**Kick-off: sample-fetch test rover**

Our robotics group needs a four-wheeled rover with an arm and a mast. It will rehearse finding, picking up and carrying sample tubes in our sand yard, and outdoors on dry days. We build two a year for our own experiments, so it must open easily for repair and changes. This is a premium research machine: function comes before cost.

**Given interfaces**
- The partner's wire-mesh tyres: 536 mm diameter, 183 mm wide, bead seats 152 mm apart. Each bead opens into twelve shoes, with one fixing each on a 342 mm circle.
- Sample tubes 23 mm in diameter.
- Tool flange to ISO 9409-1-50-4-M6.
- A later camera head, with eight M6 on an 82 mm circle, at least 1.6 m above ground.
- 48 V supply.

**Targets**
- Parked with wheels straight: at most 2.1 m long, 1.65 m wide and 2.0 m high. Mass at most 200 kg.
- At least 80 mm/s on level ground. Climb 20° slopes.
- Turn on the spot and drive sideways.
- Keep all four wheels on the ground with one standing 400 mm above the others.
- 250 mm clear between the left and right wheels, on the level.
- Lift 1 kg at full reach. Pick a tube off level ground 350 mm ahead of the front tyres.
- The mast takes a 200 N backward push at 1.45 m height.
- Four hours' work on one charge.
- Two satellite aerials at least 1 m apart, for its heading outdoors.

**Safety and surroundings**
- Stop by hand at front and rear, and by radio. Once stopped, wheels and arm hold their position without power, and the computers stay on. No single stuck contact may keep the motors live.
- Fine dry sand and dust everywhere.
- The yard's motion-capture cameras, outside the rover, must see a target at every wheel and on the mast. Two small cameras film the front tyres.

## Design

## What the yard asks of it

At 200 kg each wheel carries 200 × 9.81 / 4 = 490 N. A 20° slope takes 671 N, or 168 N a wheel. At the 268 mm tyre radius that is 45 N m, before sand resistance.

The worst load is a wheel jammed against a rock at its peak torque, 160 N m: 160 / 0.268 = 597 N at the ground. That force, with a long lever up to the steering bearing, sizes the legs and rockers.

## Keeping four wheels down

| Choice | Options | Decision |
|---|---|---|
| Suspension | Sprung wheels; one swinging axle; two rockers with a differential | Springs unload the low wheels. A swinging axle needs asin(400/1040) = 23° and sweeps the space under the nose. Rockers share the load and halve the body's pitch |
| Differential | Gears in the cross tube; a bar behind the body | The bar needs only a bearing and two links with rod ends, all in reach |
| Leg | Inboard or outboard of the wheel | Outboard: inboard, the tyre would hide the wheel's target |
| Arm links | Milled halves; sand-cast shells | Castings give closed, curved links without a long seam |

Wheelbase is 1,320 mm and track 1,040 mm. A wheel 400 mm up tilts its rocker by asin(400/1320) = 17.6°, which is 8.8° each way from the body. The stops stand at ±12°, because the aerial outriggers lie over the rear tubes.

Each rocker is a shallow V of two 60 × 3 mm tubes. At the socket's mouth, 689 mm above ground, a jammed wheel gives 597 × 0.689 + 490 × 0.505 = 659 N m. The ground tube end has a section modulus of 6,650 mm³, so it sees about 99 MPa, and nominally up to about 122 across the 8 mm pin holes inside the socket. 6061-T6 yields at about 240. The tubes are bonded and pinned into welded fittings, so no weld softens them.

The rocker turns on a 40 mm shaft in two tapered roller bearings. With one side's 981 N acting 520 mm from the centreline, the outer bearing takes about 981 × 252 / 59 = 4.2 kN.

## A leg that steers over its contact patch

The steering axis passes through the middle of the tyre, so wheel torque does not try to steer the leg. Turning on the spot needs atan(1320/1040) = 52°. Driving sideways needs 90°, and travel is ±95°. The upright clears the tyre's bulge by 20.5 mm.

The steering bearing sits 871.5 mm up, so the jammed wheel loads it with 597 × 0.8715 = 520 N m. On its 85 mm roller circle the equivalent load is 0.6 + 2 × 520 / 85 + 0.2 = 13.0 kN. The 70 × 100 × 13 crossed roller bearing has a static rating of 27.7 kN, a factor of 2.1. Two fine-threaded ring nuts clamp it, and a lip seal runs on the inner one.

## A wheel for the given tyre

A rolled drum joins an inboard disc to an outboard ring. The drive enters from the open side. Blue clamp rings hold each bead's twelve shoes. Folded bands inside the tyre catch the rim after about 50 mm of collapse. The shoes fold outward to let the tyre pass over those bands.

## Torque, axis by axis

| Axis | Needed | Available |
|---|---|---|
| Wheel | 45 N m on the slope | 75 rated, 160 peak; gear bears 204 at repeated peaks |
| Steering | About 20 N m: 2/3 × 0.8 × 490 N × 0.075 m, an assumed patch radius | 60 rated, 110 peak; gear's peak is also 110 |
| Three large arm joints | About 53 N m, estimated, arm level with 1 kg | 0.75 × 100 × 75% = 56 N m; gear bears 75 on average |
| Three small arm joints | 2 kg × 9.81 × 0.274 = 5.4 N m, plus their own weight | 13 rated, 34 peak; gear's peak is 37 |
| Gripper | 9.8 N of tube weight | 40 N rated; even 20 N a finger holds 20 N at friction 0.5 |

Wheels and steering share one bought 48 V motor with brake and encoder, and a 12:1 gearhead. A 100:1 strain wave gear follows: a long cup in the wheels, a flat one in the steering. The gripper's 1 mm lead screw locks itself.

The arm's cables run through hollow joints, out of the sand. The price is limited turning: ±170° on the first axis and ±180° on the two rolls. Each joint has a spring-applied pin brake that slips at 0.7 N m on the large rotors, which holds 70 N m at the output. With threadlocker alone, the nut that sets it could back off and let the stopped arm drop on a hand. So a 1.5 mm pin locks each of the six nuts: it stands on the shaft's flat, in one of the nut's twelve notches. The cable tube's encoder ring lies 0.5 mm behind the pin, which therefore can't fall out.

## Body, supply and stopping

Two 20 mm side frames, a nose plate, a rear plate and a cross tube carry the loads. Milled plates keep the pivot bores true without boring a welded frame. Sheet panels on slotted posts close the electronics above, with filtered fans.

The battery holds 48 × 30 = 1,440 Wh. Two contactors in series feed the motor rail. The precharge relay lies across the second alone, so one stuck contact cannot keep the rail live. Either button or the radio trips both, and all fourteen brakes close. The computers hang on the battery rail and stay on.

Corner cables follow the rocker tubes, pass through the steering arm and drop to the leg in a loop that is slack at full lock.

## Making two a year

No piece repays a mould or die, so shapes come from plate, bar, sheet, printing and simple patterns.

| Pieces | Material | Process and what it asks |
|---|---|---|
| Chassis plates, rocker hubs, leg arms, gripper body | 6061-T6 | Milled; rounded pocket corners |
| Differential bar | 7075-T6 | Pocket-milled |
| Steering flanges, inner ring nuts, wheel hubs | 7075-T6 | Turned; seals run on the nuts and hubs, where sand would wear bare aluminium, so both are hard anodised with threads and fits masked |
| Actuator barrels and housings | 6061-T6 | Turned; seats that must agree cut in one chucking |
| Pivot shafts, link rods, outer ring nuts, brake lock pins | Stainless 303 | Turned |
| Rocker tubes, cross tube | 6061-T6 | Sawn and drilled; rocker tube ends ground |
| Posts, rails, low camera frame | 6063-T6 | Sawn slotted profile |
| Wheel discs, rim rings, clamp rings, gussets, front and rear panels | 6061-T6 | Laser-cut |
| Side panels, lid, drums, driver covers | 5052-H32 | Laser-cut; folded or rolled where needed |
| Curved arm links | A356 | Sand-cast on cores; collars bored |
| Cradle, guards, brackets, targets | PA12 | Powder-printed |
| Flat leg covers | ABS | Routed from sheet |

Motors, reducers, bearings, shaft seals, tyres, battery, cameras, mast tube and all electronics but the driver and power boards are bought.

## Building and opening it

The cross tube and its flanges come first, then the side frames with their rockers and legs, then the end plates and differential. Each actuator is built up on its leg, while a straight driver still reaches the foot screws. The wired deck drops in from above. Panels, tail, mast and lid follow, and the finished arm bolts to the nose.

For service, a hatch opens the lid. A driver cover comes off with three screws. An arm joint's cable tube draws out backward, so no bonded seat is broken.

## Check against the brief

| Target | Verdict |
|---|---|
| Tyre, tool flange, camera head, 48 V | Met; head seat at 1,803 mm |
| 23 mm tube | Padded vee made for it; grip to be tested |
| Length, width, height | Met: 1,856, 1,466 and 1,803 mm |
| 200 kg | Estimates run from 160 to 173 kg; to be weighed |
| 80 mm/s | Met: 268 × 21° in radians = 98 mm/s |
| 20° slope | Torque met for the slope alone: 75 − 45 leaves 30 N m a wheel for the sand's resistance. Whether that is enough isn't shown; it, grip and sinkage to be tested |
| Turn on the spot, drive sideways | Met: ±95° |
| One wheel 400 mm up | Met: the stops allow 1320 × sin 24° = 537 mm |
| 250 mm clear | Met: 301 mm, under the tyre cameras |
| 1 kg at full reach | 53 of 56 N m by estimate; to be tested |
| Tube 350 mm ahead | Met: the shoulder's axis lies 684 mm ahead of the rover's middle, the tyres' front 928 mm. With the gripper upright, the 724 mm from shoulder to wrist drop by 280 mm: 684 + √(724² − 280²) − 928 = 424 mm ahead of the tyres |
| 200 N on the mast | Tube met: 126 N m at the foot's top gives 36 MPa in the 50 × 2 section, and even a ±45° carbon laminate bears about 110; its fixing and sway to be tested |
| Four hours | Allows 360 W on average; to be tested |
| Aerials 1 m apart | Met: 1,144 mm |
| Stops and holding | Provided as above; to be tested |
| Targets, tyre cameras | Fitted; the wheel targets' view at full lock to be tested |
| Sand and dust | Seals and filters fitted, but the driver boxes are open at both ends and rely on lacquered boards; to be tested, and the boxes closed if sand reaches their plugs |
| Cost | Not costed |

Weak spots still open:
- The shoulder has about 5% in hand, on an estimate. Its moment must be worked out from the weighed arm before release; above 56 N m it needs a stronger motor.
- The steering's peak torque equals its gear's limit, so the drivers' current limit must be set lower, and the torque measured.
- The steering arm's weld zone is estimated at 79 MPa against a yield of about 105. Its fatigue life must be worked out, and the arm's root thickened if that falls short.
- The tyre cameras hang lowest between the wheels, ahead of the nose, and will strike first. They need a guard, which isn't in the model yet.
- The lid's cable grommets are only 0.3 mm oversize in 16 mm holes; if dust passes them, they must be bedded in sealant.
Before the arm's release, the torque at which each of its six brakes slips must be measured.

design.py (build123d, millimetres) builds the pieces and their assembly, and ends with product, the parts list, where each made piece names the folder of its shop programs. Its other words: bodies: what moves as one, the first standing still; joins: how the copies of a body hold; joints: a tree, each at 0 in the pose drawn; flexible: thin and springy; stops: copies that meet at the end of a range; loops: pins that close a linkage; couples: gears, screws, belts and cables; rolls: how it runs on the floor; cables: drawn only; order: each copy with the way it comes from, and how far; show: about six seconds of the product at work; along: threaded on before the wire is fixed; yearly: how many are made in a year; spec: the ratings, loads, sizes and flows of such a product; drives: what moves each axis; tools: tool points with their payload; tolerances: datums, sizes and fits that matter, by piece. Part 1 of 5:

FILE: design.py
"""Four-wheeled sample-fetch test rover: two rockers tied by a differential bar, four steered
wheels on spring tyres, a six-axis arm with a gripper, and a mast. The nose points to -y."""

import math
from collections import defaultdict, namedtuple

from build123d import *


X, Y, Z = Vector(1, 0, 0), Vector(0, 1, 0), Vector(0, 0, 1)
BOTH = (1, -1)
CUT = Mode.SUBTRACT


def polar(r, degrees):
    return r * math.cos(math.radians(degrees)), r * math.sin(math.radians(degrees))


def circle(diameter, count, start=0):
    """A bolt circle."""
    return [polar(diameter / 2, start + k * 360 / count) for k in range(count)]


def pinned(diameter, count):
    """A bolt circle with two opposite dowels in it: the screws' places, and the dowels'."""
    spots = circle(diameter, count)
    return [p for k, p in enumerate(spots) if k % (count // 2)], spots[::count // 2]


def grid(xs, ys):
    return [(x, y) for x in xs for y in ys]


def square(dx, dy, x=0, y=0):
    return grid((x - dx / 2, x + dx / 2), (y - dy / 2, y + dy / 2))


def level(spots, z):
    return [(x, y, z) for x, y in spots]


# ISO metric threads, clearance holes (ISO 273) and counterbores
PITCH = {2: 0.4, 3: 0.5, 4: 0.7, 5: 0.8, 6: 1, 8: 1.25, 10: 1.5, 12: 1}
CORE = {2: 1.6, 3: 2.5, 4: 3.3, 5: 4.2, 6: 5, 8: 6.8, 10: 8.5, 12: 11}
CLEAR = {2: 2.4, 3: 3.4, 4: 4.5, 5: 5.5, 6: 6.6, 8: 9}
COUNTERBORE = {2: 4.3, 3: 6.2, 4: 7.8, 5: 9.5, 6: 11, 8: 14}
PLASTIC_PILOT = 2.3
EDGE_BREAK = 0.3  # chamfer on the cut edges that a hand meets; small pieces are tumbled instead
CLINCH_HOLE, CLINCH_D = {4: 5.4, 5: 6.4}, {4: 7.9, 5: 8.7}
SEAT_P7, BOND = 0.04, 0.04  # mean interference of a bearing cup (ISO 286); play of a seat for retaining compound
DOWEL_D, DOWEL_SEAT, SMALL_DOWEL_D, RUBBER_FIT = 5, 9, 3, 0.3
DOWEL_FIT, BUSH_FIT = 0.025, 0.06  # mean interference of a driven dowel, and of a polymer bush, whose bore closes by as much
DOWEL_SLIP = 0.05  # over its nominal size, the hole in which a dowel's free end slides
WIDE_DOWEL_SLIP = 0.08  # the same for a driven dowel in a bought flexspline or bearing ring, which a pilot centres
DOWEL_POSITION, PILOT_POSITION = 0.02, 0.025  # position tolerances (ISO 1101) of dowel holes and pilots that are cut apart from their mates

# Stance
TRACK, WHEELBASE = 1040, 1320
PIVOT_Z, ROCKER_X, ROCKER_SLOPE = 620, 395, 24
ROCKER_SWING = 12  # all that the aerial outriggers over the rear tubes leave: one wheel climbs its own height

# Wheel: z along the axle, outboard
TYRE_R, RIM_Z, RIM_T, RIM_D = 268, 76, 6, 396
MESH_T, MESH_COLUMNS, MESH_ROWS, MESH_OPEN = 2.5, 108, 27, 0.62
TYRE_SIDE = [(210, 88), (225, 91.5), (248, 75), (263, 41)]
BEAD_SLIT, BEAD_SLIT_R = 0.8, 228
CLAMP_OD, CLAMP_ID, CLAMP_T = 400, 325, 3
CLAMP_COUNT, CLAMP_PCD = 12, 342
CLAMP_SCREWS = circle(CLAMP_PCD, CLAMP_COUNT)
CLAMP_SEAMS = [(k + 0.5) * 360 / CLAMP_COUNT for k in range(CLAMP_COUNT)]
DRUM_D, DRUM_T = 324, 2
DISC_NOTCH, DISC_NOTCH_R, DISC_NOTCHES = (10, 4, 1), 152, 8
BUMP_R, BUMP_FACETS, BUMP_BANDS, BUMP_W, BUMP_T, RIB_T, RIB_Z = 210, 18, 3, 120, 1.5, 2, 36
HUB_SCREWS, HUB_PILOT, HUB_PLATE_D, HUB_PLATE_T = circle(100, 12), 80, 222, 3
HUB_CAP_SCREWS, HUB_CAP_T, HUB_RECESS_D, HUB_RECESS_Z = circle(26, 4, 45), 1.5, 68, 41

# Steering and wheel actuators: z toward the output, 0 at the circular spline's seat
Gear = namedtuple("Gear", "spline_d cup_d length ring_d bore width outer screw sink inner dowels inner_hole boss")
Boss = namedtuple("Boss", "d face bore t screws pins screw pin hub", defaults=[0])  # of a flexspline; pin: its dowels' holes; hub: the adapter between it and the bearing
ROVER_BOSS = Boss(40, 34, 16, 7, circle(26, 4), circle(26, 4, 45), 6, DOWEL_D + DOWEL_SLIP)
ROVER_GEAR = Gear(92, 63, 17, 95, 35, 15, circle(83, 8), 4, 4.5, circle(48, 12), (), 5, ROVER_BOSS)  # size 25 flat set, and the wheels' RU66 bearing
DRIVE_GEAR = ROVER_GEAR._replace(length=34, boss=ROVER_BOSS._replace(pin=DOWEL_D + WIDE_DOWEL_SLIP))  # size 25 high-torque set, with the long cup
SPLINE_T, WAVE_RATIO, MOTOR_SHAFT, SHAFT_SHOULDER_D = 6, 100, 12, 15
GEAR_TOP = ROVER_GEAR.length + ROVER_GEAR.width
HOUSING_D, HOUSING_TOP, SEAL_D, OUTPUT_SEAT, BOSS_SEAT, NOSE_L = 100, 37, 75, 35.5, 34.5, 2
HUB_RING_SCREWS, LARGE_WASHER = ROVER_GEAR.inner[::2], (5.3, 15, 1.2)
STEER_SCREWS = [spot for k, spot in enumerate(ROVER_GEAR.inner) if k % 4]  # through the arm into the flange
STEER_BEARING = ROVER_GEAR._replace(length=18, ring_d=100, bore=70, width=13, outer=(), inner=())  # CRBH7013; its plain rings are push fits on h7 and H7 seats
STEER_BEARING_TOP, INNER_SHOULDER_D, OUTER_SHOULDER_D = STEER_BEARING.length + STEER_BEARING.width, 76, 94
STEER_HOUSING_D, HOUSING_FLOOR, TIE_SEAT, FLANGE_LIP_Z = 108, 14, 10, ROVER_GEAR.length - NOSE_L
NOSE_D, CUP_ROOM_D, CUP_ROOM_R = ROVER_BOSS.bore - 0.02, 65, 1.5
STEER_SEAL, RING_NUT_PITCH, SPANNER_HOLE, SPANNER_HOLES = (80, 90, HOUSING_TOP - GEAR_TOP), 1, (2, 3), 8
OUTER_THREAD, OUTER_CORE, OUTER_SPANNER_PCD, INNER_SPANNER_PCD = 102, 101, 96, 75
FLANGE_THREAD_END = STEER_BEARING_TOP - RING_NUT_PITCH
WEB_T, GEARHEAD_SCREWS, GEARHEAD_PILOT, GEARHEAD_SINK = 9, circle(35, 4, 45), 28, 4.5
GEARHEAD_END, MOTOR_END, BRAKE_END, ENCODER_END = -64, -97, -115, -120
MOTOR_PLUG, PLUG_X, PLUG_Z, PLUG_PORT_D = (14, 9), -4, -126, 34
GEARHEAD_RATIO, MOTOR_THREAD, MOTOR_SPIGOT = 12, 36, 5
STEER_LENGTH, DRIVE_LENGTH, FOOT_T, DRIVE_BORE, DRIVE_FOOT_R = 125, 106, 6, 78, 54
STEER_FOOT_SCREWS, DRIVE_FOOT_SCREWS = circle(82, 8, 22.5), circle(100, 6, 30)
STEER_FACE, HUB_FACE, HUB_TOP, STEER_PILOT = 43, 49, 52, 14
SUN_TEETH, PINION_TEETH, MODULE, BACKLASH, SUN_BORE, SUN_Z, TOOTH_W = 92, 46, 1, 0.1, 68, 37.5, 3
POT_X, POT_Z, LOBE_FLOOR, LOBE_WALL_X = MODULE * (SUN_TEETH + PINION_TEETH) / 2, 5, 4, 57
LOBE_W, LOBE_TOP, LOBE_COVER_SCREWS, PINION_SCREW = 56, 42.5, grid((53.5,), (-24, 24)), (9, 0, -5)
LOBE_SCREWS, SKIRT_SCREWS = grid((-9.5, 9.5), (11.5,)), level(circle(STEER_HOUSING_D, 8), -2.8)

# Leg: x outboard from the steering axis
LEG_X, LEG_T, LEG_W, LEG_TOP = 112, 22, 80, 692
LEG_LENGTH = LEG_TOP - TYRE_R
TOP_ARM_END, TOP_ARM_T, RING_D, RING_T, RING_BORE = 205, 24, 118, 30, 70
RING_POCKET_R, RING_POCKET_DEPTH = 48, 5
STEER_CABLE_X, DRIVE_CABLE_X, LEG_CABLE_X = 76, 96, 126
MOTOR_CABLE, SENSOR_CABLE, SUPPLY_CABLE = 5.5, 3, 7
LEG_PORT, LEG_PORT_X = (36, 16, 7), (STEER_CABLE_X + DRIVE_CABLE_X) / 2
KNEE_SCREWS, KNEE_SINK = grid((LEG_X + LEG_T / 2,), (-19, 19)), 9
GUSSET_T, GUSSET_DROP, COVER_T, COVER_SEAM = 3, 74, 3, 270
GUSSET_ARM_SCREWS = grid((135, 165, 195), (TOP_ARM_T / 2,))
GUSSET_DOWEL, GUSSET_DOWELS = (4, 12), [(x - 13, z) for x, z in GUSSET_ARM_SCREWS]
GUSSET_LEG_SCREWS = grid((LEG_X + LEG_T / 2,), (-11, -36, -61))
GUSSET_COVER_SCREWS = [(183, -12), (149, -48)]
LEG_COVER_SCREWS, UPPER_COVER_SCREWS = grid((90, 190), (-34, 34)), grid((295,), (-34, 34))
TOP_COVER_SCREWS = [(78, 32), (78, -32), (180, 0)]
ADAPTER_T, ADAPTER_SCREWS, ADAPTER_SINK, ADAPTER_DOWELS = 10, circle(48, 4, 45), 8, grid((12,), (-32, 32))
JUNCTION_AT, JUNCTION_SCREWS = 105, [(-30, 17), (30, -17)]
MOUNT_SCREWS, MOUNT_H, MOUNT_BASE = grid((0,), (-27, 27)), 48, 4
PAD_SCREWS, PAD_T = grid((-23, 23), (0,)), 3
TARGET_T, MARKERS, MAST_MARKERS = 18, square(80, 80), square(96, 96)

# Rocker: distances along a tube from the pivot
TUBE_D, TUBE_WALL, TUBE_FROM, TUBE_TO, TUBE_FIT = 60, 3, 76, 745, 0.1
TUBE_END_D, TUBE_SEAT_D = 59.5, 59.7  # the ground ends, and their bores with room for the epoxy
SOCKET_D, SOCKET_PIN_D, SOCKET_PINS = 70, 8, (105, 145)
HUB_W, HUB_R, HUB_FLAT, HUB_BORE, SOCKET_END = 76, 58, 62, 40, 170
SLEEVE_FROM, SLEEVE_TO, SLEEVE_D, SLEEVE_NECK = 610, 775, 68, 66
BEAD_D, BEAD_AT, CAP_SLOT = 71, 69, (56, 7, 3.4)
SLEEVE_HOLE_D, GLUE_HOLE_AT, GLUE_HOLES, VENT_AT = 4, 50, (-135, -45), 150
TUBE_ENDS = (0, SOCKET_END + 1 - TUBE_FROM), (SLEEVE_FROM - 1 - TUBE_FROM, TUBE_TO - TUBE_FROM)
KEY_AT, KEY_SCREWS, KEY_SIZE = 644, (-22, 0, 22), (12, 6, 64)
PIVOT_SCREWS, PIVOT_SINK, CAP_SCREWS, CAP_T = circle(64, 6, 30), 15, circle(94, 4, 45), 4
STOP_R, STOP_PIN_D, STOP_PIN_SEAT, BUFFER_D, BUFFER_L = 80, 20, 30, 30, 30
STEER_ARM_T, STEER_ARM_ROOT, STEER_ARM_SINK = 30, (35, -29), 14
STEER_ARM_PORT, STEER_PORT_D, STEER_PORT_BORE, STEER_PORT_L = -56, 13, 12, 78  # the port lies outside the 25 mm that the weld softens
TUBE_TIE_AT, TIE_W, TIE_T = 560, 4.8, 1.2
STEER_Z = LEG_TOP + RING_T + STEER_LENGTH
SLOPE_COS, SLOPE_SIN = polar(1, ROCKER_SLOPE)
STEER_ARM_TUBE = (ROCKER_X - TRACK / 2, 0, PIVOT_Z + WHEELBASE / 2 * SLOPE_SIN / SLOPE_COS - STEER_Z - STEER_FACE)
BOX_AT, BOX_L, BOX_W, BOX_LOW, BOX_HIGH, BOX_T, BOX_PLATE_T = 283, 166, 70, 45, 172, 1.5, 3
BOX_CLAMPS, BOX_CLAMP_T, BOX_SCREW_Y, BOX_LIP_Y = (-70, 70), 12, 54, 160
PINCH_Y, PINCH_W, SLIT = 44, 26, 6
DRIVER_BOARD, DRIVER_BOARD_Y, DRIVER_HOLES, PCB_T = (150, 84), 109, square(140, 74), 1.6
STANDOFF_L, COMB_X, COMB_SENSOR_Y, COMB_SCREWS = 12, 97, 10, grid((77,), (-26, 26))

# Pivot, along x from the middle of the rover
PIVOT_D, PIVOT_SEAT, PIVOT_BEARING_W, PIVOT_BEARINGS = 40, 68, 19, (258, 317)  # 32008 tapered roller bearings
PIVOT_SPIGOT, PIVOT_END, PIVOT_FLANGE_T, PIVOT_SEAL_D = 80, 346, 10, 50
LOCKNUT_T, SPANNER_D, PIVOT_RING, PIVOT_RING_Z = 14, 72, (30.05, 38, 7), -25.5  # the nut comes off over the encoder ring
HOUSING_SCREWS, CROSS_SCREWS = circle(110, 6), circle(104, 6, 30)
STOP_SCREWS = [polar(54, a) for a in (-150, -90, -30)]
CROSS_D, CROSS_WALL, CROSS_PORT, CROSS_FLANGE_T, READER_SINK, READER_SCREWS = 40, 8, 10, 20, 8, grid((-30, 30), (0,))

# Differential
BAR_Y, BAR_Z, BAR_T, BAR_SPIGOT, BAR_BEARING = 402, 600, 20, 7, (17, 40, 17.5)
BALL_W, BALL_D, LINK_DROP, LINK_CLAMP_T, CLEVIS_W, LINK_INSET = 40, 22, 58, 20, 64, 28
LINK_Y = BAR_Y + BAR_T + BALL_W / 2
LINK_AT = (LINK_Y - LINK_DROP * SLOPE_SIN) / SLOPE_COS
LINK_LENGTH = PIVOT_Z + LINK_AT * SLOPE_SIN - LINK_DROP * SLOPE_COS - BAR_Z

# Body
BODY_X, BODY_Y, DECK_Z, ROOF_Z = 255, 400, 686, 898
FRAME_X, FRAME_T, END_T, NOSE_LOW, REAR_LOW, REAR_SINK = 242, 20, 15, 534, 568, 9
NOSE_SCREWS, REAR_SCREWS = (554, 596, 638, 669), (586, 628, 669)
NOSE_WASHER = (8.4, 16, 1.6)
NOSE_POCKET, NOSE_RIB_W, NOSE_RIBS = 4, 6, (122, 142, 162)  # the ribs fan out from the arm's seat
FLOOR_T, PANEL_T, LID_T, FOAM_T, LID_GAP = 5, 3, 3, 3, 2
FLOOR_Z, LID_Z, INNER_Y = DECK_Z + FLOOR_T, ROOF_Z + LID_GAP, BODY_Y - PANEL_T
FLOOR_SCREWS = grid((-FRAME_X, FRAME_X), (-330, -120, 120, 330))
Profile = namedtuple("Profile", "size slot lip cavity wall depth bore screw")
PROFILE_20, PROFILE_30 = Profile(20, 6.2, 1.8, 11, 1, 6, 4.2, 5), Profile(30, 8.2, 2.2, 16.4, 2.5, 9, 6.8, 6)
POST_Y, POST_LENGTH, RAIL_SINK = INNER_Y - PROFILE_20.size / 2, ROOF_Z - PROFILE_20.size - FLOOR_Z, 7
POSTS = square(2 * FRAME_X, 2 * POST_Y)
FLOOR_PORT, CAMERA_PORT, AERIAL_PORT = (0, -68), (-215, -370), (215, 445)  # cable holes
LID_PORTS, PORT_D, FLOOR_PORT_D, TAIL_PORT_D = [CAMERA_PORT, *[(s * AERIAL_PORT[0], AERIAL_PORT[1]) for s in BOTH]], 16, 30, 60
SIDE_SCREWS_Z, END_SCREWS_Z, LID_SCREWS_Y = (712, 858), (765, 840), (-340, 0, 340)
FAN_AT = (-220, 790)
FAN_SCREWS, FAN_T, GUARD_T, FILTER_D, FILTER_T = square(105, 105), 25, 8, 118, 5  # 120 mm fan
SOCKET_AT, SOCKETS, SOCKET_PLATE_SCREWS, SOCKET_PLATE_T = (0, 795), grid((-22, 22), (0,)), grid((-58, 58), (0,)), 5
HATCH_AT, HATCH, HATCH_T = (0, 85), (240, 210), 2
HATCH_SCREWS = square(HATCH[0] - 20, HATCH[1] - 20)
BOOM_W, BOOM_WALL, BOOM_LOW, BOOM_Z, BOOM_END = 25, 2, 745, 1005, 592
BRACE_W, BRACE_T, BRACE_LOW, BRACE_ANGLE = 15, 10, 931, 20  # clears the rear tube with the buffer squeezed
BRACE_LENGTH = (BOOM_Z - BRACE_LOW) / math.sin(math.radians(BRACE_ANGLE))
AERIAL_X, AERIAL_DISC_T, AERIAL_CABLE, BOOM_TIE_X = 572, 2, 4, 492
TAIL_FROM, TAIL_TO, TAIL_X, TAIL_T = BODY_Y + BOOM_W, 700, 253, 2
TAIL_STOP_AT, RESET_AT, ISOLATOR_AT, CHARGE_AT, BOLT_STRIP_T = (0, 850), (-60, 850), (120, 790), (-120, 790), 5
LEDGE_W, LEDGE_T, TAIL_SCREWS = (22, 8), 3, grid((-FRAME_X, FRAME_X), (475, 665))
LID_SCREWS = grid((-FRAME_X, FRAME_X), LID_SCREWS_Y) + TAIL_SCREWS

# Electronics on the floor: (length, width, height), (x, y)
BATTERY, BATTERY_Y, STRAP_X, STRAP_W, STRAP_T, STRAP_FOOT = (330, 220, 150), 60, 100, 30, 2, 32
STRAP_SCREW = BATTERY[1] / 2 + STRAP_FOOT - 10
BATTERY_PAD, BATTERY_LIFT = (160, 6), 4  # length and free thickness, and the thickness under the straps
BATTERY_TOP = BATTERY_LIFT + BATTERY[2]
CHOCK_W, CHOCK_T, CHOCK_PITCH, POLE_Y, POLE_X, CHARGE_POLE_X = 18, 10, 80, 70, 40, -140
CHOCK_X = (BATTERY[0] + CHOCK_W) / 2 + 0.5
CHOCK_SCREWS = square(2 * CHOCK_X, CHOCK_PITCH, 0, BATTERY_Y)
POWER_BOARD, POWER_BOARD_Y, POWER_HOLES, FUSE_Y = (160, 100), -140, grid((-74, 0, 74), (-44, 44)), 22
CASES = {
    "Contactor": ((60, 50, 60), (155, -125)),
    "Second contactor": ((60, 50, 60), (155, -190)),
    "Precharge relay": ((60, 40, 36), (-155, -190)),
    "Safety relay": ((70, 45, 90), (-155, -125)),
    "Arm converter": ((150, 90, 42), (110, -290)),
    "Logic converter": ((130, 80, 36), (-110, -290)),
    "Inertial unit": ((40, 40, 24), (0, 220)),
    "Motion controller": ((130, 100, 45), (-120, 300)),
    "Network switch": ((130, 90, 32), (120, 300)),
}
POWER_TERMINALS = {"battery": (-55, 41), "contactor": (-25, 41), "logic": (-55, -41), "arm": (-25, -41), (-1, 1): (25, 41), (1, 1): (55, 41), (-1, -1): (25, -41), (1, -1): (55, -41)}
DRIVER_SUPPLY, DRIVER_MOTORS, DRIVER_SENSOR, TERMINAL_H = (-65, 0), ((64.5, 19), (64.5, -19)), (66, 0), 8
COMPUTER, EAR = (240, 180, 80), 8

# Nose
CRADLE_AT, CRADLE_T = (-100, 816), 8
PARK_SENSOR_AT, PARK_SENSOR_D, PARK_SENSOR_L = (-77, 80, 29), 12, 18
PARK_SENSOR_WAY = X.rotate(Axis.Y, -30)  # square to the parked wrist
CLIP_AT, CLIP_H = (-356, 714), 7
CRADLE_SCREWS = [(-32, -78), (46, -78), (-40, 50), (40, 50)]
LOW_POST_X, LOW_POST_Z, LOW_POST_TOP, LOW_SPACER_T, LOW_POST_SCREWS = -16, 393, 751, 12, (560, 660)
LOW_POST_Y = -BODY_Y - LOW_SPACER_T - PROFILE_30.size / 2
BEAM_BACK, BEAM_FRONT, CROSS_PLATE_AT, CROSS_PLATE_T, ACTION_X = 62, 295, 192, 4, 42
ANGLE_HOLE, ANGLE_T = 18, 4
MAST_X, MAST_OFF, MAST_D, MAST_LOW, MAST_TOP, MAST_FLANGE_R = 180, 58, 50, 722, 1795, 50
MAST_FOOT, MAST_FOOT_T, MAST_FOOT_DEPTH, MAST_BLOCK_W, MAST_SCREWS = (108, 96), 12, 93, 60, square(80, 76)
MAST_FOOT_Z = MAST_LOW + MAST_FOOT[1] / 2
BACKING_Z, BACKING_T, BACKING_SCREWS = -PANEL_T - PROFILE_20.size, 11, grid((FRAME_X - MAST_X,), (-64, 94))
MAST_PORT, MAST_PORT_Z, TIE_Z, MAST_CABLE = (56, 24, 10), 868, 912, 4
STEREO_BASE, STEREO_BAR, STEREO_DROP, STEREO_SCREWS = 160, (200, 50, 25, 5), 20, grid((-18, 18), (15,))
CAMERA_W, CAMERA_L, CAMERA_SCREWS = 29, 40, (-10, -30)
JACK, JACK_Y, BOOT_L = (11.8, 8.2, 14), 3, 20  # RJ45, IEC 60603-7
COLLAR_PAD, COLLAR_EAR_W, COLLAR_EAR_Y, BEACON_OFF = 34, 22, 33, 62
HALF_COLLAR_PAD, HALF_COLLAR_EAR, HALF_COLLAR_SCREWS = 40, 9, square(70, 44)

# Arm
ARM_AT, ARM_FOOT_SCREWS, ARM_FOOT_T, ARM_FOOT_H = (-148, 566), [polar(53, a) for a in (-20, 55, 125, 200)], 10, 30
BASE_L, SHOULDER_L, UPPER_L, FORE_L, WRIST_L, TOOL_L = 156, 128, 410, 208, 106, 55
ARM_LEAN, UPPER_PITCH, ELBOW_FOLD, FORE_ROLL, WRIST_FOLD, TOOL_ROLL = 9, 81, 127, -9, 118, -4
Joint = namedtuple("Joint", "name d gear stator length rotor collar spring")
LARGE_BOSS, SMALL_BOSS = Boss(40, 40, 24, 7, *pinned(33, 12), 4, SMALL_DOWEL_D + WIDE_DOWEL_SLIP), Boss(27, 27, 15, 5, *pinned(21, 8), 3, SMALL_DOWEL_D + DOWEL_SLIP, 4.5)
LARGE = Joint("Large", 92, Gear(79, 63, 17, 80, 25, 12, circle(72, 12, 7.5), 3, 5.5, LARGE_BOSS.screws, LARGE_BOSS.pins, CLEAR[4], LARGE_BOSS), 66, 20, 41, range(-135, 180, 45), 0.4)
SMALL = Joint("Small", 74, Gear(64, 43, 17, 70, 20, 12, circle(57, 6), 3, 5.5, *pinned(32, 8), CLEAR[3], SMALL_BOSS), 50, 13.5, 30, range(-135, 180, 90), 0.25)
SHELL_T, SHELL_FIT, PRINT_FIT, BAND_W, SEAM, COLLAR_L, COLLAR_SCREW = 3, 0.04, 0.3, 20, 1, 16, 12
CAST_STOCK, COLLAR_SINK_D = 1.5, 7.12
WRIST_BUTTON_D, WRIST_BUTTON_L, WRIST_BUTTON_Z, WRIST_BUTTON_WAY = 8, 6, 39, Vector(polar(1, 290))
JOINT_SEAT, BACK_T, BOARD_GAP, FLANGE_WEB, FLANGE_SINK, HUB_SINK = -29, 8, 8, 5, 2.5, 1.8
ROTOR_BEARING, TUBE_BUSH, CABLE_TUBE = (17, 26, 7), (12.06, 14, 6), (11, 12)
ROTOR_SHAFT, SEAL_INSET, SEAL_H = ROTOR_BEARING[0], 5.2, 3
BOLT_X, BOLT_D, STAR_R, STAR_T = -18.5, 8, 19.5, 1.2
# The brake's slip hub, from the rotor's bearing outward: spacer, plate, lined star, plate, disc spring, and the encoder ring as its nut
BRAKE_SPACER, BRAKE_PLATE_D, BRAKE_PLATE_T, LINING_BORE, LINING_T = (ROTOR_SHAFT, 20, 1.5), 28, 0.8, 20, 0.4
DISC_SPRING, DISC_CONE, DISC_FITTED, ROTOR_NUT_T, ROTOR_PITCH, SHAFT_FLAT = (17.3, 27.7), 0.6, 0.7, 2.5, 0.5, 0.7
LOCK_PIN, LOCK_NOTCHES = (1.5, 2), 12
LOCK_PIN_R = (ROTOR_SHAFT + LOCK_PIN[0]) / 2 - SHAFT_FLAT  # the pin stands on the shaft's flat
BRAKE_PLATE_Z = BACK_T - ROTOR_BEARING[2] - BRAKE_SPACER[2] - BRAKE_PLATE_T
STAR_Z = BRAKE_PLATE_Z - LINING_T - STAR_T
DISC_SEAT_Z = STAR_Z - LINING_T - BRAKE_PLATE_T
SOLENOID_Z = STAR_Z + STAR_T + 0.6
JOINT_BOARD_D, JOINT_BOARD_SCREWS = 52, grid((0,), (-23, 23))
BUS_SOCKET, BUS_X, BUS_Y, BUS_Z = (7, 13.5, 5.5), 9, 13.5, 3.2
LEAD_INSET, LEAD_PORT_D, OUTPUT_RING, TUBE_PROUD = 3, 5, (CABLE_TUBE[1] + BOND, 18, 2), 1.8
TUBE_BOSS_D, TUBE_TOP, TUBE_SCREW_Z = 21, 14, 11
# The arm's loom, side by side through the joints: diameter, place across the bore, place in the socket, colour, source
BUS_WIRES = [(2.2, -0.6, -4.5, "red plastic", "Arm converter"), (2.2, 1.7, 0, "black rubber", "Arm converter"), (2, 3.9, 4.5, "white plastic", "Motion controller")]
ETHERNET = (3.2, -3.4)
MOUTH = (BAND_W + SEAM) / 2
# Shell sections from the joint's barrel to the limb's end: inner edge x, z; outer edge x, z; half width; wall at the edges and at the sides
SHOULDER_ROWS = [(-46, 18, 46, 38, 46, 3.3, 3.3), (-47, 22, 42, 63, 46, 4.2, 3.3), (-50, 23, -9, 64, 45, 3.7, 3.8), (-55, 20, -52, 57, 44, 4.6, 4.8), (-65, -24, -68, 48, 44, 3.7, 3.4), (-78, -56.5, -92, 35.5, 46, 3.5, 3.3)]
UPPER_ROWS = [(-46, 18, 46, 38, 46, 3.3, 3.3), (-48, 22, 42, 63, 46, 4.2, 3.3), (-54, 22, -6, 65, 45, 3.7, 4), (-64, 17, -52, 64, 39, 3.3, 3.5), (-95, 10, -95, 60, 32, 3.3, 3.3), (-145, 8, -145, 58, 30, 3.3, 3.3)]
FORE_ROWS = [(-46, 18, 46, 38, 46, 3.4, 3.3), (-48, 21, 42, 61, 46, 4, 3.4), (-54, 20, -6, 63, 44, 3.8, 4.1), (-66, 10, -52, 61, 38, 3.3, 3.6), (-92, -6, -96, 52, 32, 3.3, 3.3), (-128, -30, -132, 38, 33, 3.3, 3.3), (-156, -47.5, -162, 26.5, 37, 3.3, 3.3)]
WRIST_ROWS = [(-37, 18, 37, 36, 37, 3.3, 3.3), (-38, 22, 35, 56, 37, 4.4, 3.3), (-41, 23, -8, 55, 37, 3.7, 4), (-46, 20, -43, 48, 35, 4.9, 5.7), (-55, -20, -57, 37, 35, 4, 3.9), (-65, -47.5, -74, 26.5, 37, 3.3, 3.3)]

# Gripper: x along the fingers' travel, z from the tool flange
TOOL_PCD, TOOL_PILOT, TOOL_DOWEL, TOOL_DOWEL_SEAT = 50, 31.5, (6, 16), 6.5  # ISO 9409-1-50-4-M6
TOOL_SCREWS, TOOL_PLATE_T, TOOL_SINK, TOOL_DOWEL_SLIP, GRIP_TURN = circle(TOOL_PCD, 4, 45), 10, 6.5, 0.1, 90
FLANGE_DOWEL_AT, PLATE_DOWEL_AT = polar(TOOL_PCD / 2, GRIP_TURN), (TOOL_PCD / 2, 0)
GRIP_HALF, GRIP_FLOOR, GRIP_TOP, GRIP_SCREWS = 63, 16, 46, square(60, 46)
LEAD_Z, LEAD, CARRIAGE_TOP, FINGER_GAP, FINGER_OPEN, FINGER_TIP = 36, 1, 24, 7, 25, 102
VEE_HALF, VEE_ANGLE = 9, 20  # padded seat for a 23 mm sample tube
VEE_Z, VEE_DEPTH = FINGER_TIP - VEE_HALF, VEE_HALF * math.tan(math.radians(VEE_ANGLE))
GRIP_END_T, LEAD_BEARING, LEAD_FLANGE, LEAD_THREAD_L = 6, (4, 12, 4), (13.5, 1), 9  # F604
LEAD_END = 1 - 2 * GRIP_HALF - LEAD_THREAD_L
MARKER_W, MARKER_TOP = 44, 88
CARRIAGE_X, CARRIAGE_L, FINGER_PAD_T = 14, 30.8, 2  # MGN7H
CARRIAGE_HOLES = square(13, 12, CARRIAGE_X)
RAIL_SCREWS, FINGER_SCREWS, GRIP_END_SCREWS = grid((-45, 0, 45), (0,)), CARRIAGE_HOLES[2:], (-11, 11)
WRIST_CAMERA_Y, BRACKET_SCREWS, BRACKET_WALL = 86, grid((-11, 11), (56,)), 4
GRIP_WALL, GRIP_DRIVER, GRIP_DRIVER_Z, GRIP_DRIVER_SCREWS = 18, (36, 22, 12), 33, grid((-22, 22), (0,))


# Features

def aim(point, way):
    return Plane(origin=point, z_dir=way).location


def frame(origin, x_dir, z_dir):
    return Plane(origin, x_dir, z_dir).location


def outline(points):
    return Face(Wire.make_polygon(points))


def turned(*profile, mode=Mode.ADD):
    """Revolves (r, z) corners about z; a third number chamfers that corner."""
    points = []
    for before, corner, after in zip(profile[-1:] + profile[:-1], profile, profile[1:] + profile[:1]):
        here = Vector(corner[:2])
        points += [here + (Vector(p[:2]) - here).normalized() * corner[2] for p in (before, after)] if len(corner) > 2 else [here]
    revolve(Plane.XZ * outline(points), Axis.Z, mode=mode)


def block(x0, x1, y0, y1, z0, z1, radius=0, mode=Mode.ADD):
    with BuildSketch(Plane.XY.offset(z0), mode=Mode.PRIVATE) as plan:
        with Locations(((x0 + x1) / 2, (y0 + y1) / 2)):
            RectangleRounded(x1 - x0, y1 - y0, radius) if radius else Rectangle(x1 - x0, y1 - y0)
    extrude(plan.sketch, z1 - z0, mode=mode)


def oval(port, z0, z1, grow=0, at=(0, 0), mode=Mode.ADD):
    """A cable port's outline (length, width, corner radius), grown all round."""
    x, y = port[0] / 2 + grow, port[1] / 2 + grow
    block(at[0] - x, at[0] + x, at[1] - y, at[1] + y, z0, z1, port[2] + grow, mode)


def boss(points, way, d, height):
    with Locations(*[aim(p, way) for p in points]):
        Cylinder(d / 2, height, align=(Align.CENTER, Align.CENTER, Align.MIN))


def disc(d, z0, z1, bore=0):
    turned((bore / 2, z0), (d / 2, z0), (d / 2, z1), (bore / 2, z1))


def drill(points, way, d, depth):
    """Holes into a face that looks along way."""
    with Locations(*[aim(p, way) for p in points]):
        Cylinder(d / 2, depth, align=(Align.CENTER, Align.CENTER, Align.MAX), mode=CUT)


def tap(points, way, size, depth):
    """Blind threads, drilled three pitches deeper."""
    drill(points, way, size, depth)
    drill(points, way, CORE[size], depth + 3 * PITCH[size])


def ream(points, way, d, depth):
    """Blind fits, drilled deeper for the reamer's lead."""
    drill(points, way, d, depth)
    drill(points, way, d - 0.3, depth + 3)


def counterbore(points, way, size, depth, sink):
    drill(points, way, CLEAR[size], depth)
    drill(points, way, COUNTERBORE[size], sink)


def pierce(spots, d):
    """Holes along z through everything."""
    with Locations(*spots):
        Cylinder(d / 2, 2000, mode=CUT)


def corners(sketch, *points):
    return [sketch.vertices().sort_by_distance(Vector(p))[0] for p in points]


def folded(path, t, width):
    """Sheet along a middle line in xy, bent at an inside radius of one thickness."""
    points = [Vector(p) for p in path]
    ways = [(b - a).normalized() for a, b in zip(points, points[1:])]
    joints = list(zip(points, ways[:1] + ways, ways + ways[-1:]))
    sides = [[(p + Z.cross(u + v) * (s * t / 2 / (1 + u.dot(v))), s * u.cross(v).Z) for p, u, v in joints][::s] for s in BOTH]
    section = outline([p for side in sides for p, _ in side])
    for point, turn in sides[0][1:-1] + sides[1][1:-1]:
        section = section.fillet_2d(t if turn > 0 else 2 * t, corners(section, point))
    extrude(section.moved(Pos(0, 0, -width / 2)), width, dir=Z)


def spur(teeth, z0, z1):
    """Involute teeth, 20 degrees, the first on +x."""
    pitch_r, pressure = MODULE * teeth / 2, math.radians(20)
    involute = lambda a: math.tan(a) - a
    half = lambda r: math.degrees((math.pi * MODULE / 2 - BACKLASH) / (2 * pitch_r) + involute(pressure) - involute(math.acos(pitch_r * math.cos(pressure) / r)))
    radii = (pitch_r - 1.25 * MODULE, pitch_r, pitch_r + MODULE)
    flanks = [[(*polar(r, k * 360 / teeth - s * half(r)), z0) for r in radii[::s]] for k in range(teeth) for s in BOTH]
    edges = [e for a, b in zip(flanks, flanks[1:] + flanks[:1]) for e in (Edge.make_three_point_arc(*a), Edge.make_line(a[-1], b[0]))]
    extrude(Face(Wire(edges)), z1 - z0, dir=Z)


def slotted(profile, z0, z1):
    """T-slot profile: slot 6 on the 20 mm series, slot 8 on the 30."""
    top = profile.size / 2
    under, slant = top - profile.lip, profile.depth - profile.lip - profile.wall
    half = [(profile.slot / 2, top), (profile.slot / 2, under), (profile.cavity / 2, under), (profile.cavity / 2, under - profile.wall), (profile.cavity / 2 - slant, top - profile.depth)]
    side = [(top - 1, top), *half, *[(-x, y) for x, y in half[::-1]], (1 - top, top)]
    extrude(outline([Vector(x, y, z0).rotate(Axis.Z, a) for a in (0, 90, 180, 270) for x, y in side]), z1 - z0, dir=Z)
    pierce([(0, 0)], profile.bore)


def skin(rows, inside=False):
    """A smooth link through elliptical sections that fan round its elbow, straight between the first two and the last two."""
    def rail(column, side):
        points = [Vector(r[column], 0, r[column + 1]) for r in rows]
        ways = [(b - a).normalized() for a, b in zip(points, points[1:])]
        tangents = [(u + v).normalized() for u, v in zip(ways[:1] + ways, ways + ways[-1:])]
        return [p + Y.cross(t) * r[5] * side * inside for p, t, r in zip(points, tangents, rows)]

    weights = [1, 1 / 3, 1 / 3, 1]
    arch = lambda a, b, bulge, s: [a, a + bulge * s, b + bulge * s, b]
    nets = [(a, b, Y * 2 * (r[4] - r[6] * inside)) for a, b, r in zip(rail(0, 1), rail(2, -1), rows)]
    knots = [nets[1], *([(u + v) / 2 for u, v in zip(p, q)] for p, q in zip(nets[2:-3], nets[3:-2])), nets[-2]]
    spans = [nets[:2], *zip(knots, nets[2:-2], knots[1:]), nets[-2:]]
    faces = [Face.make_bezier_surface([arch(*net, s) for net in span], [weights] * len(span)) for span in spans for s in BOTH]
    ends = [Face(Wire([Edge.make_bezier(*arch(*net, s), weights=weights) for s in BOTH])) for net in (nets[0], nets[-1])]
    return Solid(Shell(faces + ends))


# Wheel

def make_tyre():
    """One column of the mesh, repeated round the axle. Each bead is twelve separate shoes, one to a screw; between them the lacing
    is open to beyond the bump band's radius, so they fold outward and the tyre passes over the wheel unstretched."""
    step, bead = 360 / MESH_COLUMNS, (CLAMP_OD / 2, RIM_Z + MESH_T)
    outside = [bead, *TYRE_SIDE, (TYRE_R, 0), *[(r, -z) for r, z in [bead, *TYRE_SIDE][::-1]]]
    crown = Edge.make_spline([Vector(r, 0, z) for r, z in outside])
    normal = lambda t: (crown % t).cross(Y)
    inside = [crown @ (k / 12) - normal(k / 12) * MESH_T for k in range(1, 12)]
    with BuildPart() as column:
        with BuildSketch(Plane.XZ.rotated((0, 0, -step / 2))):
            with BuildLine():
                Spline(*outside)
                Spline((bead[0] + 1, RIM_Z), *[(p.X, p.Z) for p in inside], (bead[0] + 1, -RIM_Z))
                for s in BOTH:
                    Polyline((bead[0], s * bead[1]), (CLAMP_ID / 2, s * bead[1]), (CLAMP_ID / 2, s * RIM_Z), (bead[0] + 1, s * RIM_Z))
            make_face()
        revolve(axis=Axis.Z, revolution_arc=step)
        for row in range(MESH_ROWS):
            t = (row + 1.2) / (MESH_ROWS + 1.4)
            w, h = (crown @ t).X * math.radians(step) * MESH_OPEN / 2, crown.length / (MESH_ROWS + 1.4) * MESH_OPEN
            eye = frame(crown @ t, Y, normal(t)) * outline([(w, 0), (0, h), (-w, 0), (0, -h)])
            extrude([eye.rotate(Axis.Z, a) for a in ((0,) if row % 2 else (-step / 2, step / 2))], 2 * MESH_T, both=True, mode=CUT)
    with BuildPart() as bolted:
        add(column.part)
        pierce(CLAMP_SCREWS[:1], CLEAR[4])
    count = MESH_COLUMNS // CLAMP_COUNT
    shoe = [bolted.part] + [column.part] * (count - 1)
    for s in BOTH:
        with BuildPart() as edge:
            add(column.part)
            with Locations(Rot(0, 0, s * step / 2)):
                Box(2 * BEAD_SLIT_R, BEAD_SLIT, 2 * TYRE_R, mode=CUT)
        shoe[s * (count // 2)] = edge.part
    joint = lambda f: f.geom_type == GeomType.PLANE and abs(f.normal_at().Z) < 1e-6 and abs(f.normal_at().dot(f.center())) < 1e-4
    skins = [[f for f in part.faces() if not joint(f)] for part in shoe]
    return Solid(Shell([f.rotate(Axis.Z, k * step) for k in range(MESH_COLUMNS) for f in skins[k % count]]))

def make_wheel_disc():
    with BuildPart() as p:
        disc(RIM_D, 0, RIM_T, HUB_PILOT)
        pierce(HUB_SCREWS, CLEAR[5])
        pierce(CLAMP_SCREWS, 4)
        with BuildSketch():
            with PolarLocations(DISC_NOTCH_R, DISC_NOTCHES):
                SlotOverall(*DISC_NOTCH[:2])
        extrude(amount=DISC_NOTCH[2], mode=CUT)
    return p.part


def make_rim_ring():
    with BuildPart() as p:
        disc(RIM_D, 0, RIM_T, DRUM_D + 0.2)
        pierce(CLAMP_SCREWS, 4)
    return p.part


def make_wheel_drum():
    with BuildPart() as p:
        disc(DRUM_D, 0, 2 * RIM_Z - RIM_T, DRUM_D - 2 * DRUM_T)
    return p.part


def make_bump_rib():
    with BuildPart() as p:
        with BuildSketch() as plan:
            RegularPolygon(BUMP_R, BUMP_FACETS, major_radius=False, rotation=180 / BUMP_FACETS)
            fillet(plan.vertices(), 3)
            Circle(DRUM_D / 2 + 0.1, mode=CUT)
        extrude(amount=RIB_T)
    return p.part


def bump_path():
    r, facet = BUMP_R + BUMP_T / 2, 360 / BUMP_FACETS
    bends = [polar(r / math.cos(math.radians(facet / 2)), (k + 0.5) * facet) for k in range(BUMP_FACETS // BUMP_BANDS)]
    end = Vector(r, -0.25).rotate(Axis.Z, 360 / BUMP_BANDS)
    return [(r, 0.25), *bends, (end.X, end.Y)]


def make_bump_band():
    with BuildPart() as p:
        folded(bump_path(), BUMP_T, BUMP_W)
    return p.part


def make_clamp_ring():
    with BuildPart() as p:
        disc(CLAMP_OD, 0, CLAMP_T, CLAMP_ID)
        pierce(CLAMP_SCREWS, CLEAR[4])
        with Locations(*[Rot(0, 0, a) * Pos((CLAMP_OD + CLAMP_ID) / 4, 0, CLAMP_T) for a in CLAMP_SEAMS]):
            Box((CLAMP_OD - CLAMP_ID) / 2 + 2, 0.3, 0.6, mode=CUT)
    return p.part


def make_hub_plate():
    with BuildPart() as p:
        disc(HUB_PLATE_D, 0, HUB_PLATE_T, HUB_PILOT)
        pierce(HUB_SCREWS, CLEAR[5])
    return p.part


def make_hub_cap():
    with BuildPart() as p:
        disc(HUB_RECESS_D - 1, 0, HUB_CAP_T)
        pierce(HUB_CAP_SCREWS, CLEAR[3])
    return p.part


# Strain wave gears and bearings; z = 0 under the circular spline

def make_circular_spline(gear):
    with BuildPart() as p:
        disc(gear.spline_d - 0.04, 0, SPLINE_T, gear.cup_d + 0.4)
        pierce(gear.outer, CLEAR[gear.screw])
    return p.part


def make_flexspline(gear):
    boss, r = gear.boss, gear.cup_d / 2
    top = gear.length - boss.hub
    with BuildPart() as p:
        turned((r - 0.8, 0.5), (r, 0.5), (r, top - 1), (boss.face / 2, top - 1), (boss.face / 2, top), (boss.bore / 2, top, 0.3),
               (boss.bore / 2, top - boss.t), (boss.d / 2, top - boss.t), (boss.d / 2, top - 2), (r - 0.8, top - 2))
        pierce(boss.screws, boss.screw)
        drill(level(boss.pins, top), Z, boss.pin, top - pin_floor(gear))
    return p.part


def pin_floor(gear):
    return gear.length - gear.boss.hub - gear.boss.t + 1


def make_wave_generator(gear, shaft):
    with BuildPart() as p:
        disc(gear.cup_d - 1.8, 0.5, SPLINE_T, shaft)
        turned((gear.cup_d / 2 - 6, 5), (gear.cup_d / 2 - 3, 5), (gear.cup_d / 2 - 3, SPLINE_T), (gear.cup_d / 2 - 6, SPLINE_T), mode=CUT)
        block(shaft / 2 - 0.7, shaft / 2 + 1, -4, 4, 0.5, SPLINE_T)  # driving flat
    return p.part


def race_d(gear):
    return (gear.ring_d + gear.bore) / 2


def make_roller_outer_ring(gear):
    top = gear.length + gear.width
    with BuildPart() as p:
        disc(gear.ring_d, gear.length, top, race_d(gear) + 1)
        turned((race_d(gear) / 2, top - 3), (race_d(gear) / 2 + 2.6, top - gear.width / 2), (race_d(gear) / 2, gear.length + 3), mode=CUT)
        if gear.outer:
            counterbore(level(gear.outer, top), Z, gear.screw, gear.width, gear.sink)
    return p.part


def make_roller_inner_ring(gear):
    top, r = gear.length + gear.width, race_d(gear) / 2 - 0.05
    with BuildPart() as p:
        turned((gear.bore / 2, gear.length), (r, gear.length), (r, gear.length + 3), (r + 2.6, top - gear.width / 2), (r, top - 3), (r, top), (gear.bore / 2, top))
        if gear.inner:
            pierce(gear.inner, gear.inner_hole)
        if gear.dowels:
            pierce(gear.dowels, SMALL_DOWEL_D + WIDE_DOWEL_SLIP)
    return p.part


def make_bearing_ring(bore, outside, width, outer):
    split = bore + 0.35 * (outside - bore)
    with BuildPart() as p:
        disc(outside, 0, width, split + 0.1) if outer else disc(split, 0, width, bore)
    return p.part


def make_lip_seal(bore, outside, width):
    a, b = bore / 2, outside / 2
    with BuildPart() as p:
        turned((b - 1.5, 0), (b, 0), (b, width), (a + 1, width), (a, width - 2), (a, 1.5), (a + 2, 1.5), (a + 2.5, width - 1.5), (b - 1.5, width - 1.5))
    return p.part


# Steering and wheel actuators

def make_gearhead():
    with BuildPart() as p:
        disc(42, GEARHEAD_END, -WEB_T)
        disc(GEARHEAD_PILOT - 0.04, -WEB_T, 1.8 - WEB_T)
        pierce([(0, 0)], MOTOR_SHAFT + 0.08)
        drill([(0, 0, GEARHEAD_END)], -Z, MOTOR_THREAD, MOTOR_SPIGOT + 2)
        drill(level(GEARHEAD_SCREWS, -WEB_T), Z, 4, 10)
    return p.part


def make_gearhead_shaft():
    """Ordered with a shoulder, on which the end screw seats the wave generator square."""
    with BuildPart() as p:
        disc(MOTOR_SHAFT - 0.02, -29.9, SPLINE_T - 0.3)
        disc(SHAFT_SHOULDER_D, 2 - WEB_T, 0.5)
        drill([(0, 0, SPLINE_T - 0.3)], Z, 5, 12)
        block(MOTOR_SHAFT / 2 - 0.72, 7, -5, 5, 0.5, 8, mode=CUT)
    return p.part


def make_gearhead_pinion():
    with BuildPart() as p:
        disc(MOTOR_SHAFT, -56, -30, 6 + BOND)
    return p.part


def make_motor():
    nose = GEARHEAD_END + MOTOR_SPIGOT
    with BuildPart() as p:
        turned((3.03, MOTOR_END), (21.5, MOTOR_END, 2), (21.5, GEARHEAD_END, 1), (MOTOR_THREAD / 2, GEARHEAD_END), (MOTOR_THREAD / 2, nose), (3.03, nose))
    return p.part


def make_motor_rotor():
    with BuildPart() as p:
        disc(6, MOTOR_END + 0.5, -42)
    return p.part


def make_motor_brake():
    with BuildPart() as p:
        turned((0, BRAKE_END), (18, BRAKE_END, 1), (18, MOTOR_END), (0, MOTOR_END))
    return p.part


def make_motor_encoder():
    """Its keyed socket, for motor, brake and encoder, opens toward +x, along the leg's cable way."""
    half = MOTOR_PLUG[0] / 2 + 1
    with BuildPart() as p:
        disc(30, ENCODER_END, BRAKE_END)
        block(PLUG_X - 8, PLUG_X, -half, half, PLUG_Z - MOTOR_PLUG[1] / 2 - 1, ENCODER_END)
    return p.part


def motor_seat():
    """The corners of a barrel's web, from its rim to the gearhead's face."""
    return (ROVER_GEAR.spline_d / 2 - 0.02, 0, 0.5), (8, 0), (8, 2 - WEB_T), (GEARHEAD_PILOT / 2, 2 - WEB_T), (GEARHEAD_PILOT / 2, -WEB_T, 0.3), (30, -WEB_T)


def make_steering_barrel():
    foot, r = -STEER_LENGTH, ROVER_GEAR.spline_d / 2 - 0.02
    with BuildPart() as p:
        turned(*motor_seat(), (30, foot - 3, 0.5), (RING_BORE / 2 - 0.03, foot - 3, 0.5), (RING_BORE / 2 - 0.03, foot), (r, foot), (r, foot + FOOT_T), (34, foot + FOOT_T),
               (34, foot + 16), (37, foot + 16), (37, foot + 20), (34, foot + 20), (34, -8), (r, -8))
        drill(level(ROVER_GEAR.outer, 0), Z, 4, 8)
        drill(level(STEER_FOOT_SCREWS, foot), -Z, CLEAR[4], FOOT_T)
        drill(level(STEER_FOOT_SCREWS, 0), Z, COUNTERBORE[4], 8)  # the foot's screws and their driver pass here
        counterbore(level(GEARHEAD_SCREWS, 0), Z, 4, WEB_T, GEARHEAD_SINK)
    return p.part


def make_drive_barrel():
    foot, r = -DRIVE_LENGTH, ROVER_GEAR.spline_d / 2 - 0.02
    with BuildPart() as p:
        turned(*motor_seat(), (30, -18), (DRIVE_BORE / 2, -18), (DRIVE_BORE / 2, foot, 0.5), (DRIVE_FOOT_R, foot, 0.5), (DRIVE_FOOT_R, foot + FOOT_T), (43, foot + FOOT_T), (43, -18), (r, -18))
        tap(level(DRIVE_GEAR.outer, 0), Z, 4, 12)
        drill(level(DRIVE_FOOT_SCREWS, foot), -Z, CLEAR[4], FOOT_T)
        counterbore(level(GEARHEAD_SCREWS, 0), Z, 4, WEB_T, GEARHEAD_SINK)
    return p.part


def output_nose():
    """The corners of an output flange's nose, which centres the flexspline."""
    nose, face = NOSE_D / 2, ROVER_GEAR.length
    return (0, face - NOSE_L), (nose, face - NOSE_L, 0.3), (nose, face)


def boss_screws(top):
    counterbore(level(ROVER_BOSS.screws, top), Z, ROVER_BOSS.screw, top - ROVER_GEAR.length, top - BOSS_SEAT)


def make_steering_flange():
    """The leg hangs on its lip, under the bearing's inner ring; M70 x 1 for the inner ring nut."""
    pilot, sun, seat, lip, room = STEER_PILOT / 2 - 0.02, (SUN_BORE - BOND) / 2, STEER_BEARING.bore / 2, INNER_SHOULDER_D / 2, CUP_ROOM_D / 2
    with BuildPart() as p:
        turned(*output_nose(), (room, ROVER_GEAR.length), (room, FLANGE_LIP_Z), (lip, FLANGE_LIP_Z, 0.5), (lip, STEER_BEARING.length), (seat, STEER_BEARING.length),
               (seat, SUN_Z, 0.5), (sun, SUN_Z), (sun, STEER_FACE, 0.5), (pilot, STEER_FACE), (pilot, STEER_FACE + 3, 0.5), (0, STEER_FACE + 3))
        fillet(p.edges().filter_by(GeomType.CIRCLE).sort_by_distance((room, 0, ROVER_GEAR.length))[0], CUP_ROOM_R)
        boss_screws(STEER_FACE)
        tap(level(STEER_SCREWS, STEER_FACE), Z, 5, 16)
        pierce(ROVER_BOSS.pins, DOWEL_D)
    return p.part


def make_inner_ring_nut():
    """Clamps the steering bearing's inner ring. Its rim is the seal's land, and the sun gear lies on it."""
    bore, land, face = STEER_BEARING.bore / 2, STEER_SEAL[0] / 2, STEER_BEARING_TOP
    with BuildPart() as p:
        turned((bore, face), (INNER_SHOULDER_D / 2, face), (land, face + 0.5), (land, SUN_Z, 0.6), (bore, SUN_Z))
        drill(level(circle(INNER_SPANNER_PCD, SPANNER_HOLES), SUN_Z), Z, *SPANNER_HOLE)
    return p.part


def make_outer_ring_nut():
    """Clamps the steering bearing's outer ring and holds the seal; M102 x 1. Its spanner passes the sun gear."""
    r, nose, seal, face = OUTER_THREAD / 2, STEER_BEARING.ring_d / 2 - 0.25, STEER_SEAL[1] / 2, STEER_BEARING_TOP
    with BuildPart() as p:
        turned((seal - 1, face + 0.2), (OUTER_SHOULDER_D / 2, face), (nose, face), (nose, GEAR_TOP + 0.3), (r, GEAR_TOP + 0.3, 0.5),
               (r, HOUSING_TOP, 0.5), (seal, HOUSING_TOP, 0.5), (seal, GEAR_TOP), (seal - 1, GEAR_TOP))
        drill(level(circle(OUTER_SPANNER_PCD, SPANNER_HOLES), HOUSING_TOP), Z, *SPANNER_HOLE)
    return p.part


def make_wheel_hub():
    seat, pilot, back = ROVER_GEAR.bore / 2 - 0.02, HUB_PILOT / 2 - 0.15, HOUSING_TOP + 0.8
    with BuildPart() as p:
        turned(*output_nose(), (seat, ROVER_GEAR.length, 0.5), (seat, GEAR_TOP), (32, GEAR_TOP), (32, GEAR_TOP + 0.6), (SEAL_D / 2, GEAR_TOP + 0.6, 0.6),
               (SEAL_D / 2, back), (56, back, 0.5), (56, HUB_FACE, 0.5), (pilot, HUB_FACE), (pilot, HUB_TOP, 0.5),
               (HUB_RECESS_D / 2, HUB_TOP, 0.5), (HUB_RECESS_D / 2, HUB_RECESS_Z), (0, HUB_RECESS_Z))
        counterbore(level(HUB_RING_SCREWS, HUB_RECESS_Z), Z, 5, HUB_RECESS_Z - GEAR_TOP, HUB_RECESS_Z - OUTPUT_SEAT)
        boss_screws(HUB_RECESS_Z)
        pierce(HUB_SCREWS, 5)
        ream(level(ROVER_BOSS.pins, ROVER_GEAR.length), -Z, DOWEL_D, DOWEL_SEAT + 1.3)
        tap(level(HUB_CAP_SCREWS, HUB_RECESS_Z), Z, 3, 7.3)
    return p.part


def spline_seat(floor, d):
    """The corners of a gear housing, from the room for the cup, round the circular spline, to its skirt's rim."""
    spline = ROVER_GEAR.spline_d / 2
    return (34, floor), (34, SPLINE_T), (spline, SPLINE_T), (spline, -6, 0.5), (d / 2, -6, 1)


def make_gear_housing():
    """M102 x 1 for the outer ring nut, with a run-out above the bearing's seat."""
    r, seat, shoulder, mouth = STEER_HOUSING_D / 2, STEER_BEARING.ring_d / 2, OUTER_SHOULDER_D / 2, GEAR_TOP - 1.5 * RING_NUT_PITCH
    with BuildPart() as p:
        turned(*spline_seat(HOUSING_FLOOR, STEER_HOUSING_D), (r, HOUSING_TOP, 0.5), (OUTER_THREAD / 2, HOUSING_TOP, 0.3), (OUTER_THREAD / 2, GEAR_TOP), (OUTER_CORE / 2, GEAR_TOP),
               (OUTER_CORE / 2, mouth), (seat, mouth - 0.5), (seat, STEER_BEARING.length), (shoulder, STEER_BEARING.length), (shoulder, HOUSING_FLOOR))
        counterbore(level(ROVER_GEAR.outer, HOUSING_FLOOR), Z, 4, HOUSING_FLOOR - SPLINE_T, HOUSING_FLOOR - TIE_SEAT)
        tap([(r, y, z) for y, z in LOBE_SCREWS], X, 3, 8)
        for point in SKIRT_SCREWS:
            drill([point], Vector(point[:2]), 3, 9)
    return p.part


def make_drive_gear_housing():
    ring, top = DRIVE_GEAR.ring_d / 2, HOUSING_TOP + DRIVE_GEAR.length - ROVER_GEAR.length
    with BuildPart() as p:
        turned(*spline_seat(DRIVE_GEAR.length, HOUSING_D), (HOUSING_D / 2, top, 0.5), (ring, top, 0.5), (ring, DRIVE_GEAR.length))
        pierce(DRIVE_GEAR.outer, CLEAR[4])
    return p.part


def make_sensor_lobe():
    with BuildPart() as p:
        with BuildSketch(Plane.XY.offset(POT_Z)):
            SlotCenterPoint((POT_X / 2, 0), (POT_X, 0), LOBE_W)
            Circle(STEER_HOUSING_D / 2, mode=CUT)
        extrude(amount=HOUSING_TOP - POT_Z)
        with BuildSketch(Plane.XY.offset(POT_Z + LOBE_FLOOR)):
            SlotCenterPoint((POT_X / 2, 0), (POT_X, 0), 46)
            Rectangle(2 * LOBE_WALL_X, 60, mode=CUT)
        extrude(amount=HOUSING_TOP, mode=CUT)
        pierce([(POT_X, 0)], 10.3)
        drill([(LOBE_WALL_X, y, z) for y, z in LOBE_SCREWS], X, CLEAR[3], 10)
        drill([(LOBE_WALL_X, y, z) for y, z in LOBE_SCREWS], -X, COUNTERBORE[3], 50)
        drill([(POT_X + LOBE_W / 2, 0, SUN_Z + PINION_SCREW[2])], X, 4, 8)  # for the pinion's key
        drill(level(LOBE_COVER_SCREWS, HOUSING_TOP), Z, PLASTIC_PILOT, 10)
    return p.part


def make_sensor_cover():
    """Shuts both of the sensor's gears in, down to a running gap round the steering flange."""
    with BuildPart() as p:
        with BuildSketch(Plane.XY.offset(HOUSING_TOP)):
            SlotCenterPoint((POT_X / 2, 0), (POT_X, 0), LOBE_W)
            Circle(STEER_HOUSING_D / 2)
        extrude(amount=LOBE_TOP - HOUSING_TOP)
        for x, teeth in ((0, SUN_TEETH), (POT_X, PINION_TEETH)):
            drill([(x, 0, HOUSING_TOP)], -Z, MODULE * (teeth + 4), SUN_Z + TOOTH_W + 0.6 - HOUSING_TOP)
        pierce([(0, 0)], SUN_BORE + 1)
        pierce(LOBE_COVER_SCREWS, CLEAR[3])
    return p.part


def make_sun_gear():
    with BuildPart() as p:
        spur(SUN_TEETH, 0, TOOTH_W)
        pierce([(0, 0)], SUN_BORE)
    return p.part


def make_sensor_pinion():
    with BuildPart() as p:
        spur(PINION_TEETH, 0, TOOTH_W)
        disc(18, -10, 0)
        pierce([(0, 0)], 6)
        drill([PINION_SCREW], X, 3, 8)
    return p.part


def make_steering_sensor():
    with BuildPart() as p:
        turned((0, -26), (11, -26, 1), (11, 0), (5, 0), (5, 10), (3.03, 10), (3.03, -8), (0, -8))
        block(-4, 4, -3, 3, -31, -26)
    return p.part


def make_steering_sensor_shaft():
    with BuildPart() as p:
        disc(6, -7.9, SUN_Z + TOOTH_W - POT_Z)
    return p.part


# Leg

def make_top_arm():
    with BuildPart() as p:
        with BuildSketch() as plan:
            Circle(RING_D / 2)
            Rectangle(TOP_ARM_END, LEG_W, align=(Align.MIN, Align.CENTER))
            fillet(corners(plan, (43, LEG_W / 2), (43, -LEG_W / 2)), 9)
        extrude(amount=TOP_ARM_T)
        disc(RING_D, TOP_ARM_T, RING_T)
        pierce([(0, 0)], RING_BORE)
        block(20, STEER_CABLE_X + 8, -5.5, 5.5, 7, RING_T, 5.4, CUT)  # cable way
        block(STEER_CABLE_X - 13, LEG_CABLE_X + 11, -9.5, 9.5, 5, TOP_ARM_T, 9, CUT)
        block(143, 172, -23, 23, 5, TOP_ARM_T, 9, CUT)
        counterbore(level(KNEE_SCREWS, TOP_ARM_T), Z, 8, TOP_ARM_T, KNEE_SINK)
        with BuildSketch():
            for a in range(0, 360, 90):
                SlotArc(Edge.make_circle(RING_POCKET_R, start_angle=a + 20, end_angle=a + 70), 9)
        extrude(amount=RING_POCKET_DEPTH, mode=CUT)
        drill(level(circle(2 * RING_POCKET_R, 4), 0), -Z, 9, RING_POCKET_DEPTH)
        pierce([(LEG_CABLE_X, 0)], 14)
        tap(level(STEER_FOOT_SCREWS, RING_T), Z, 4, 12)
        tap(level(TOP_COVER_SCREWS, TOP_ARM_T), Z, 3, 7)
        for s in BOTH:
            tap([(x, s * LEG_W / 2, z) for x, z in GUSSET_ARM_SCREWS], Y * s, 5, 11)
            drill([(x, s * LEG_W / 2, z) for x, z in GUSSET_DOWELS], Y * s, *GUSSET_DOWEL)
    return p.part
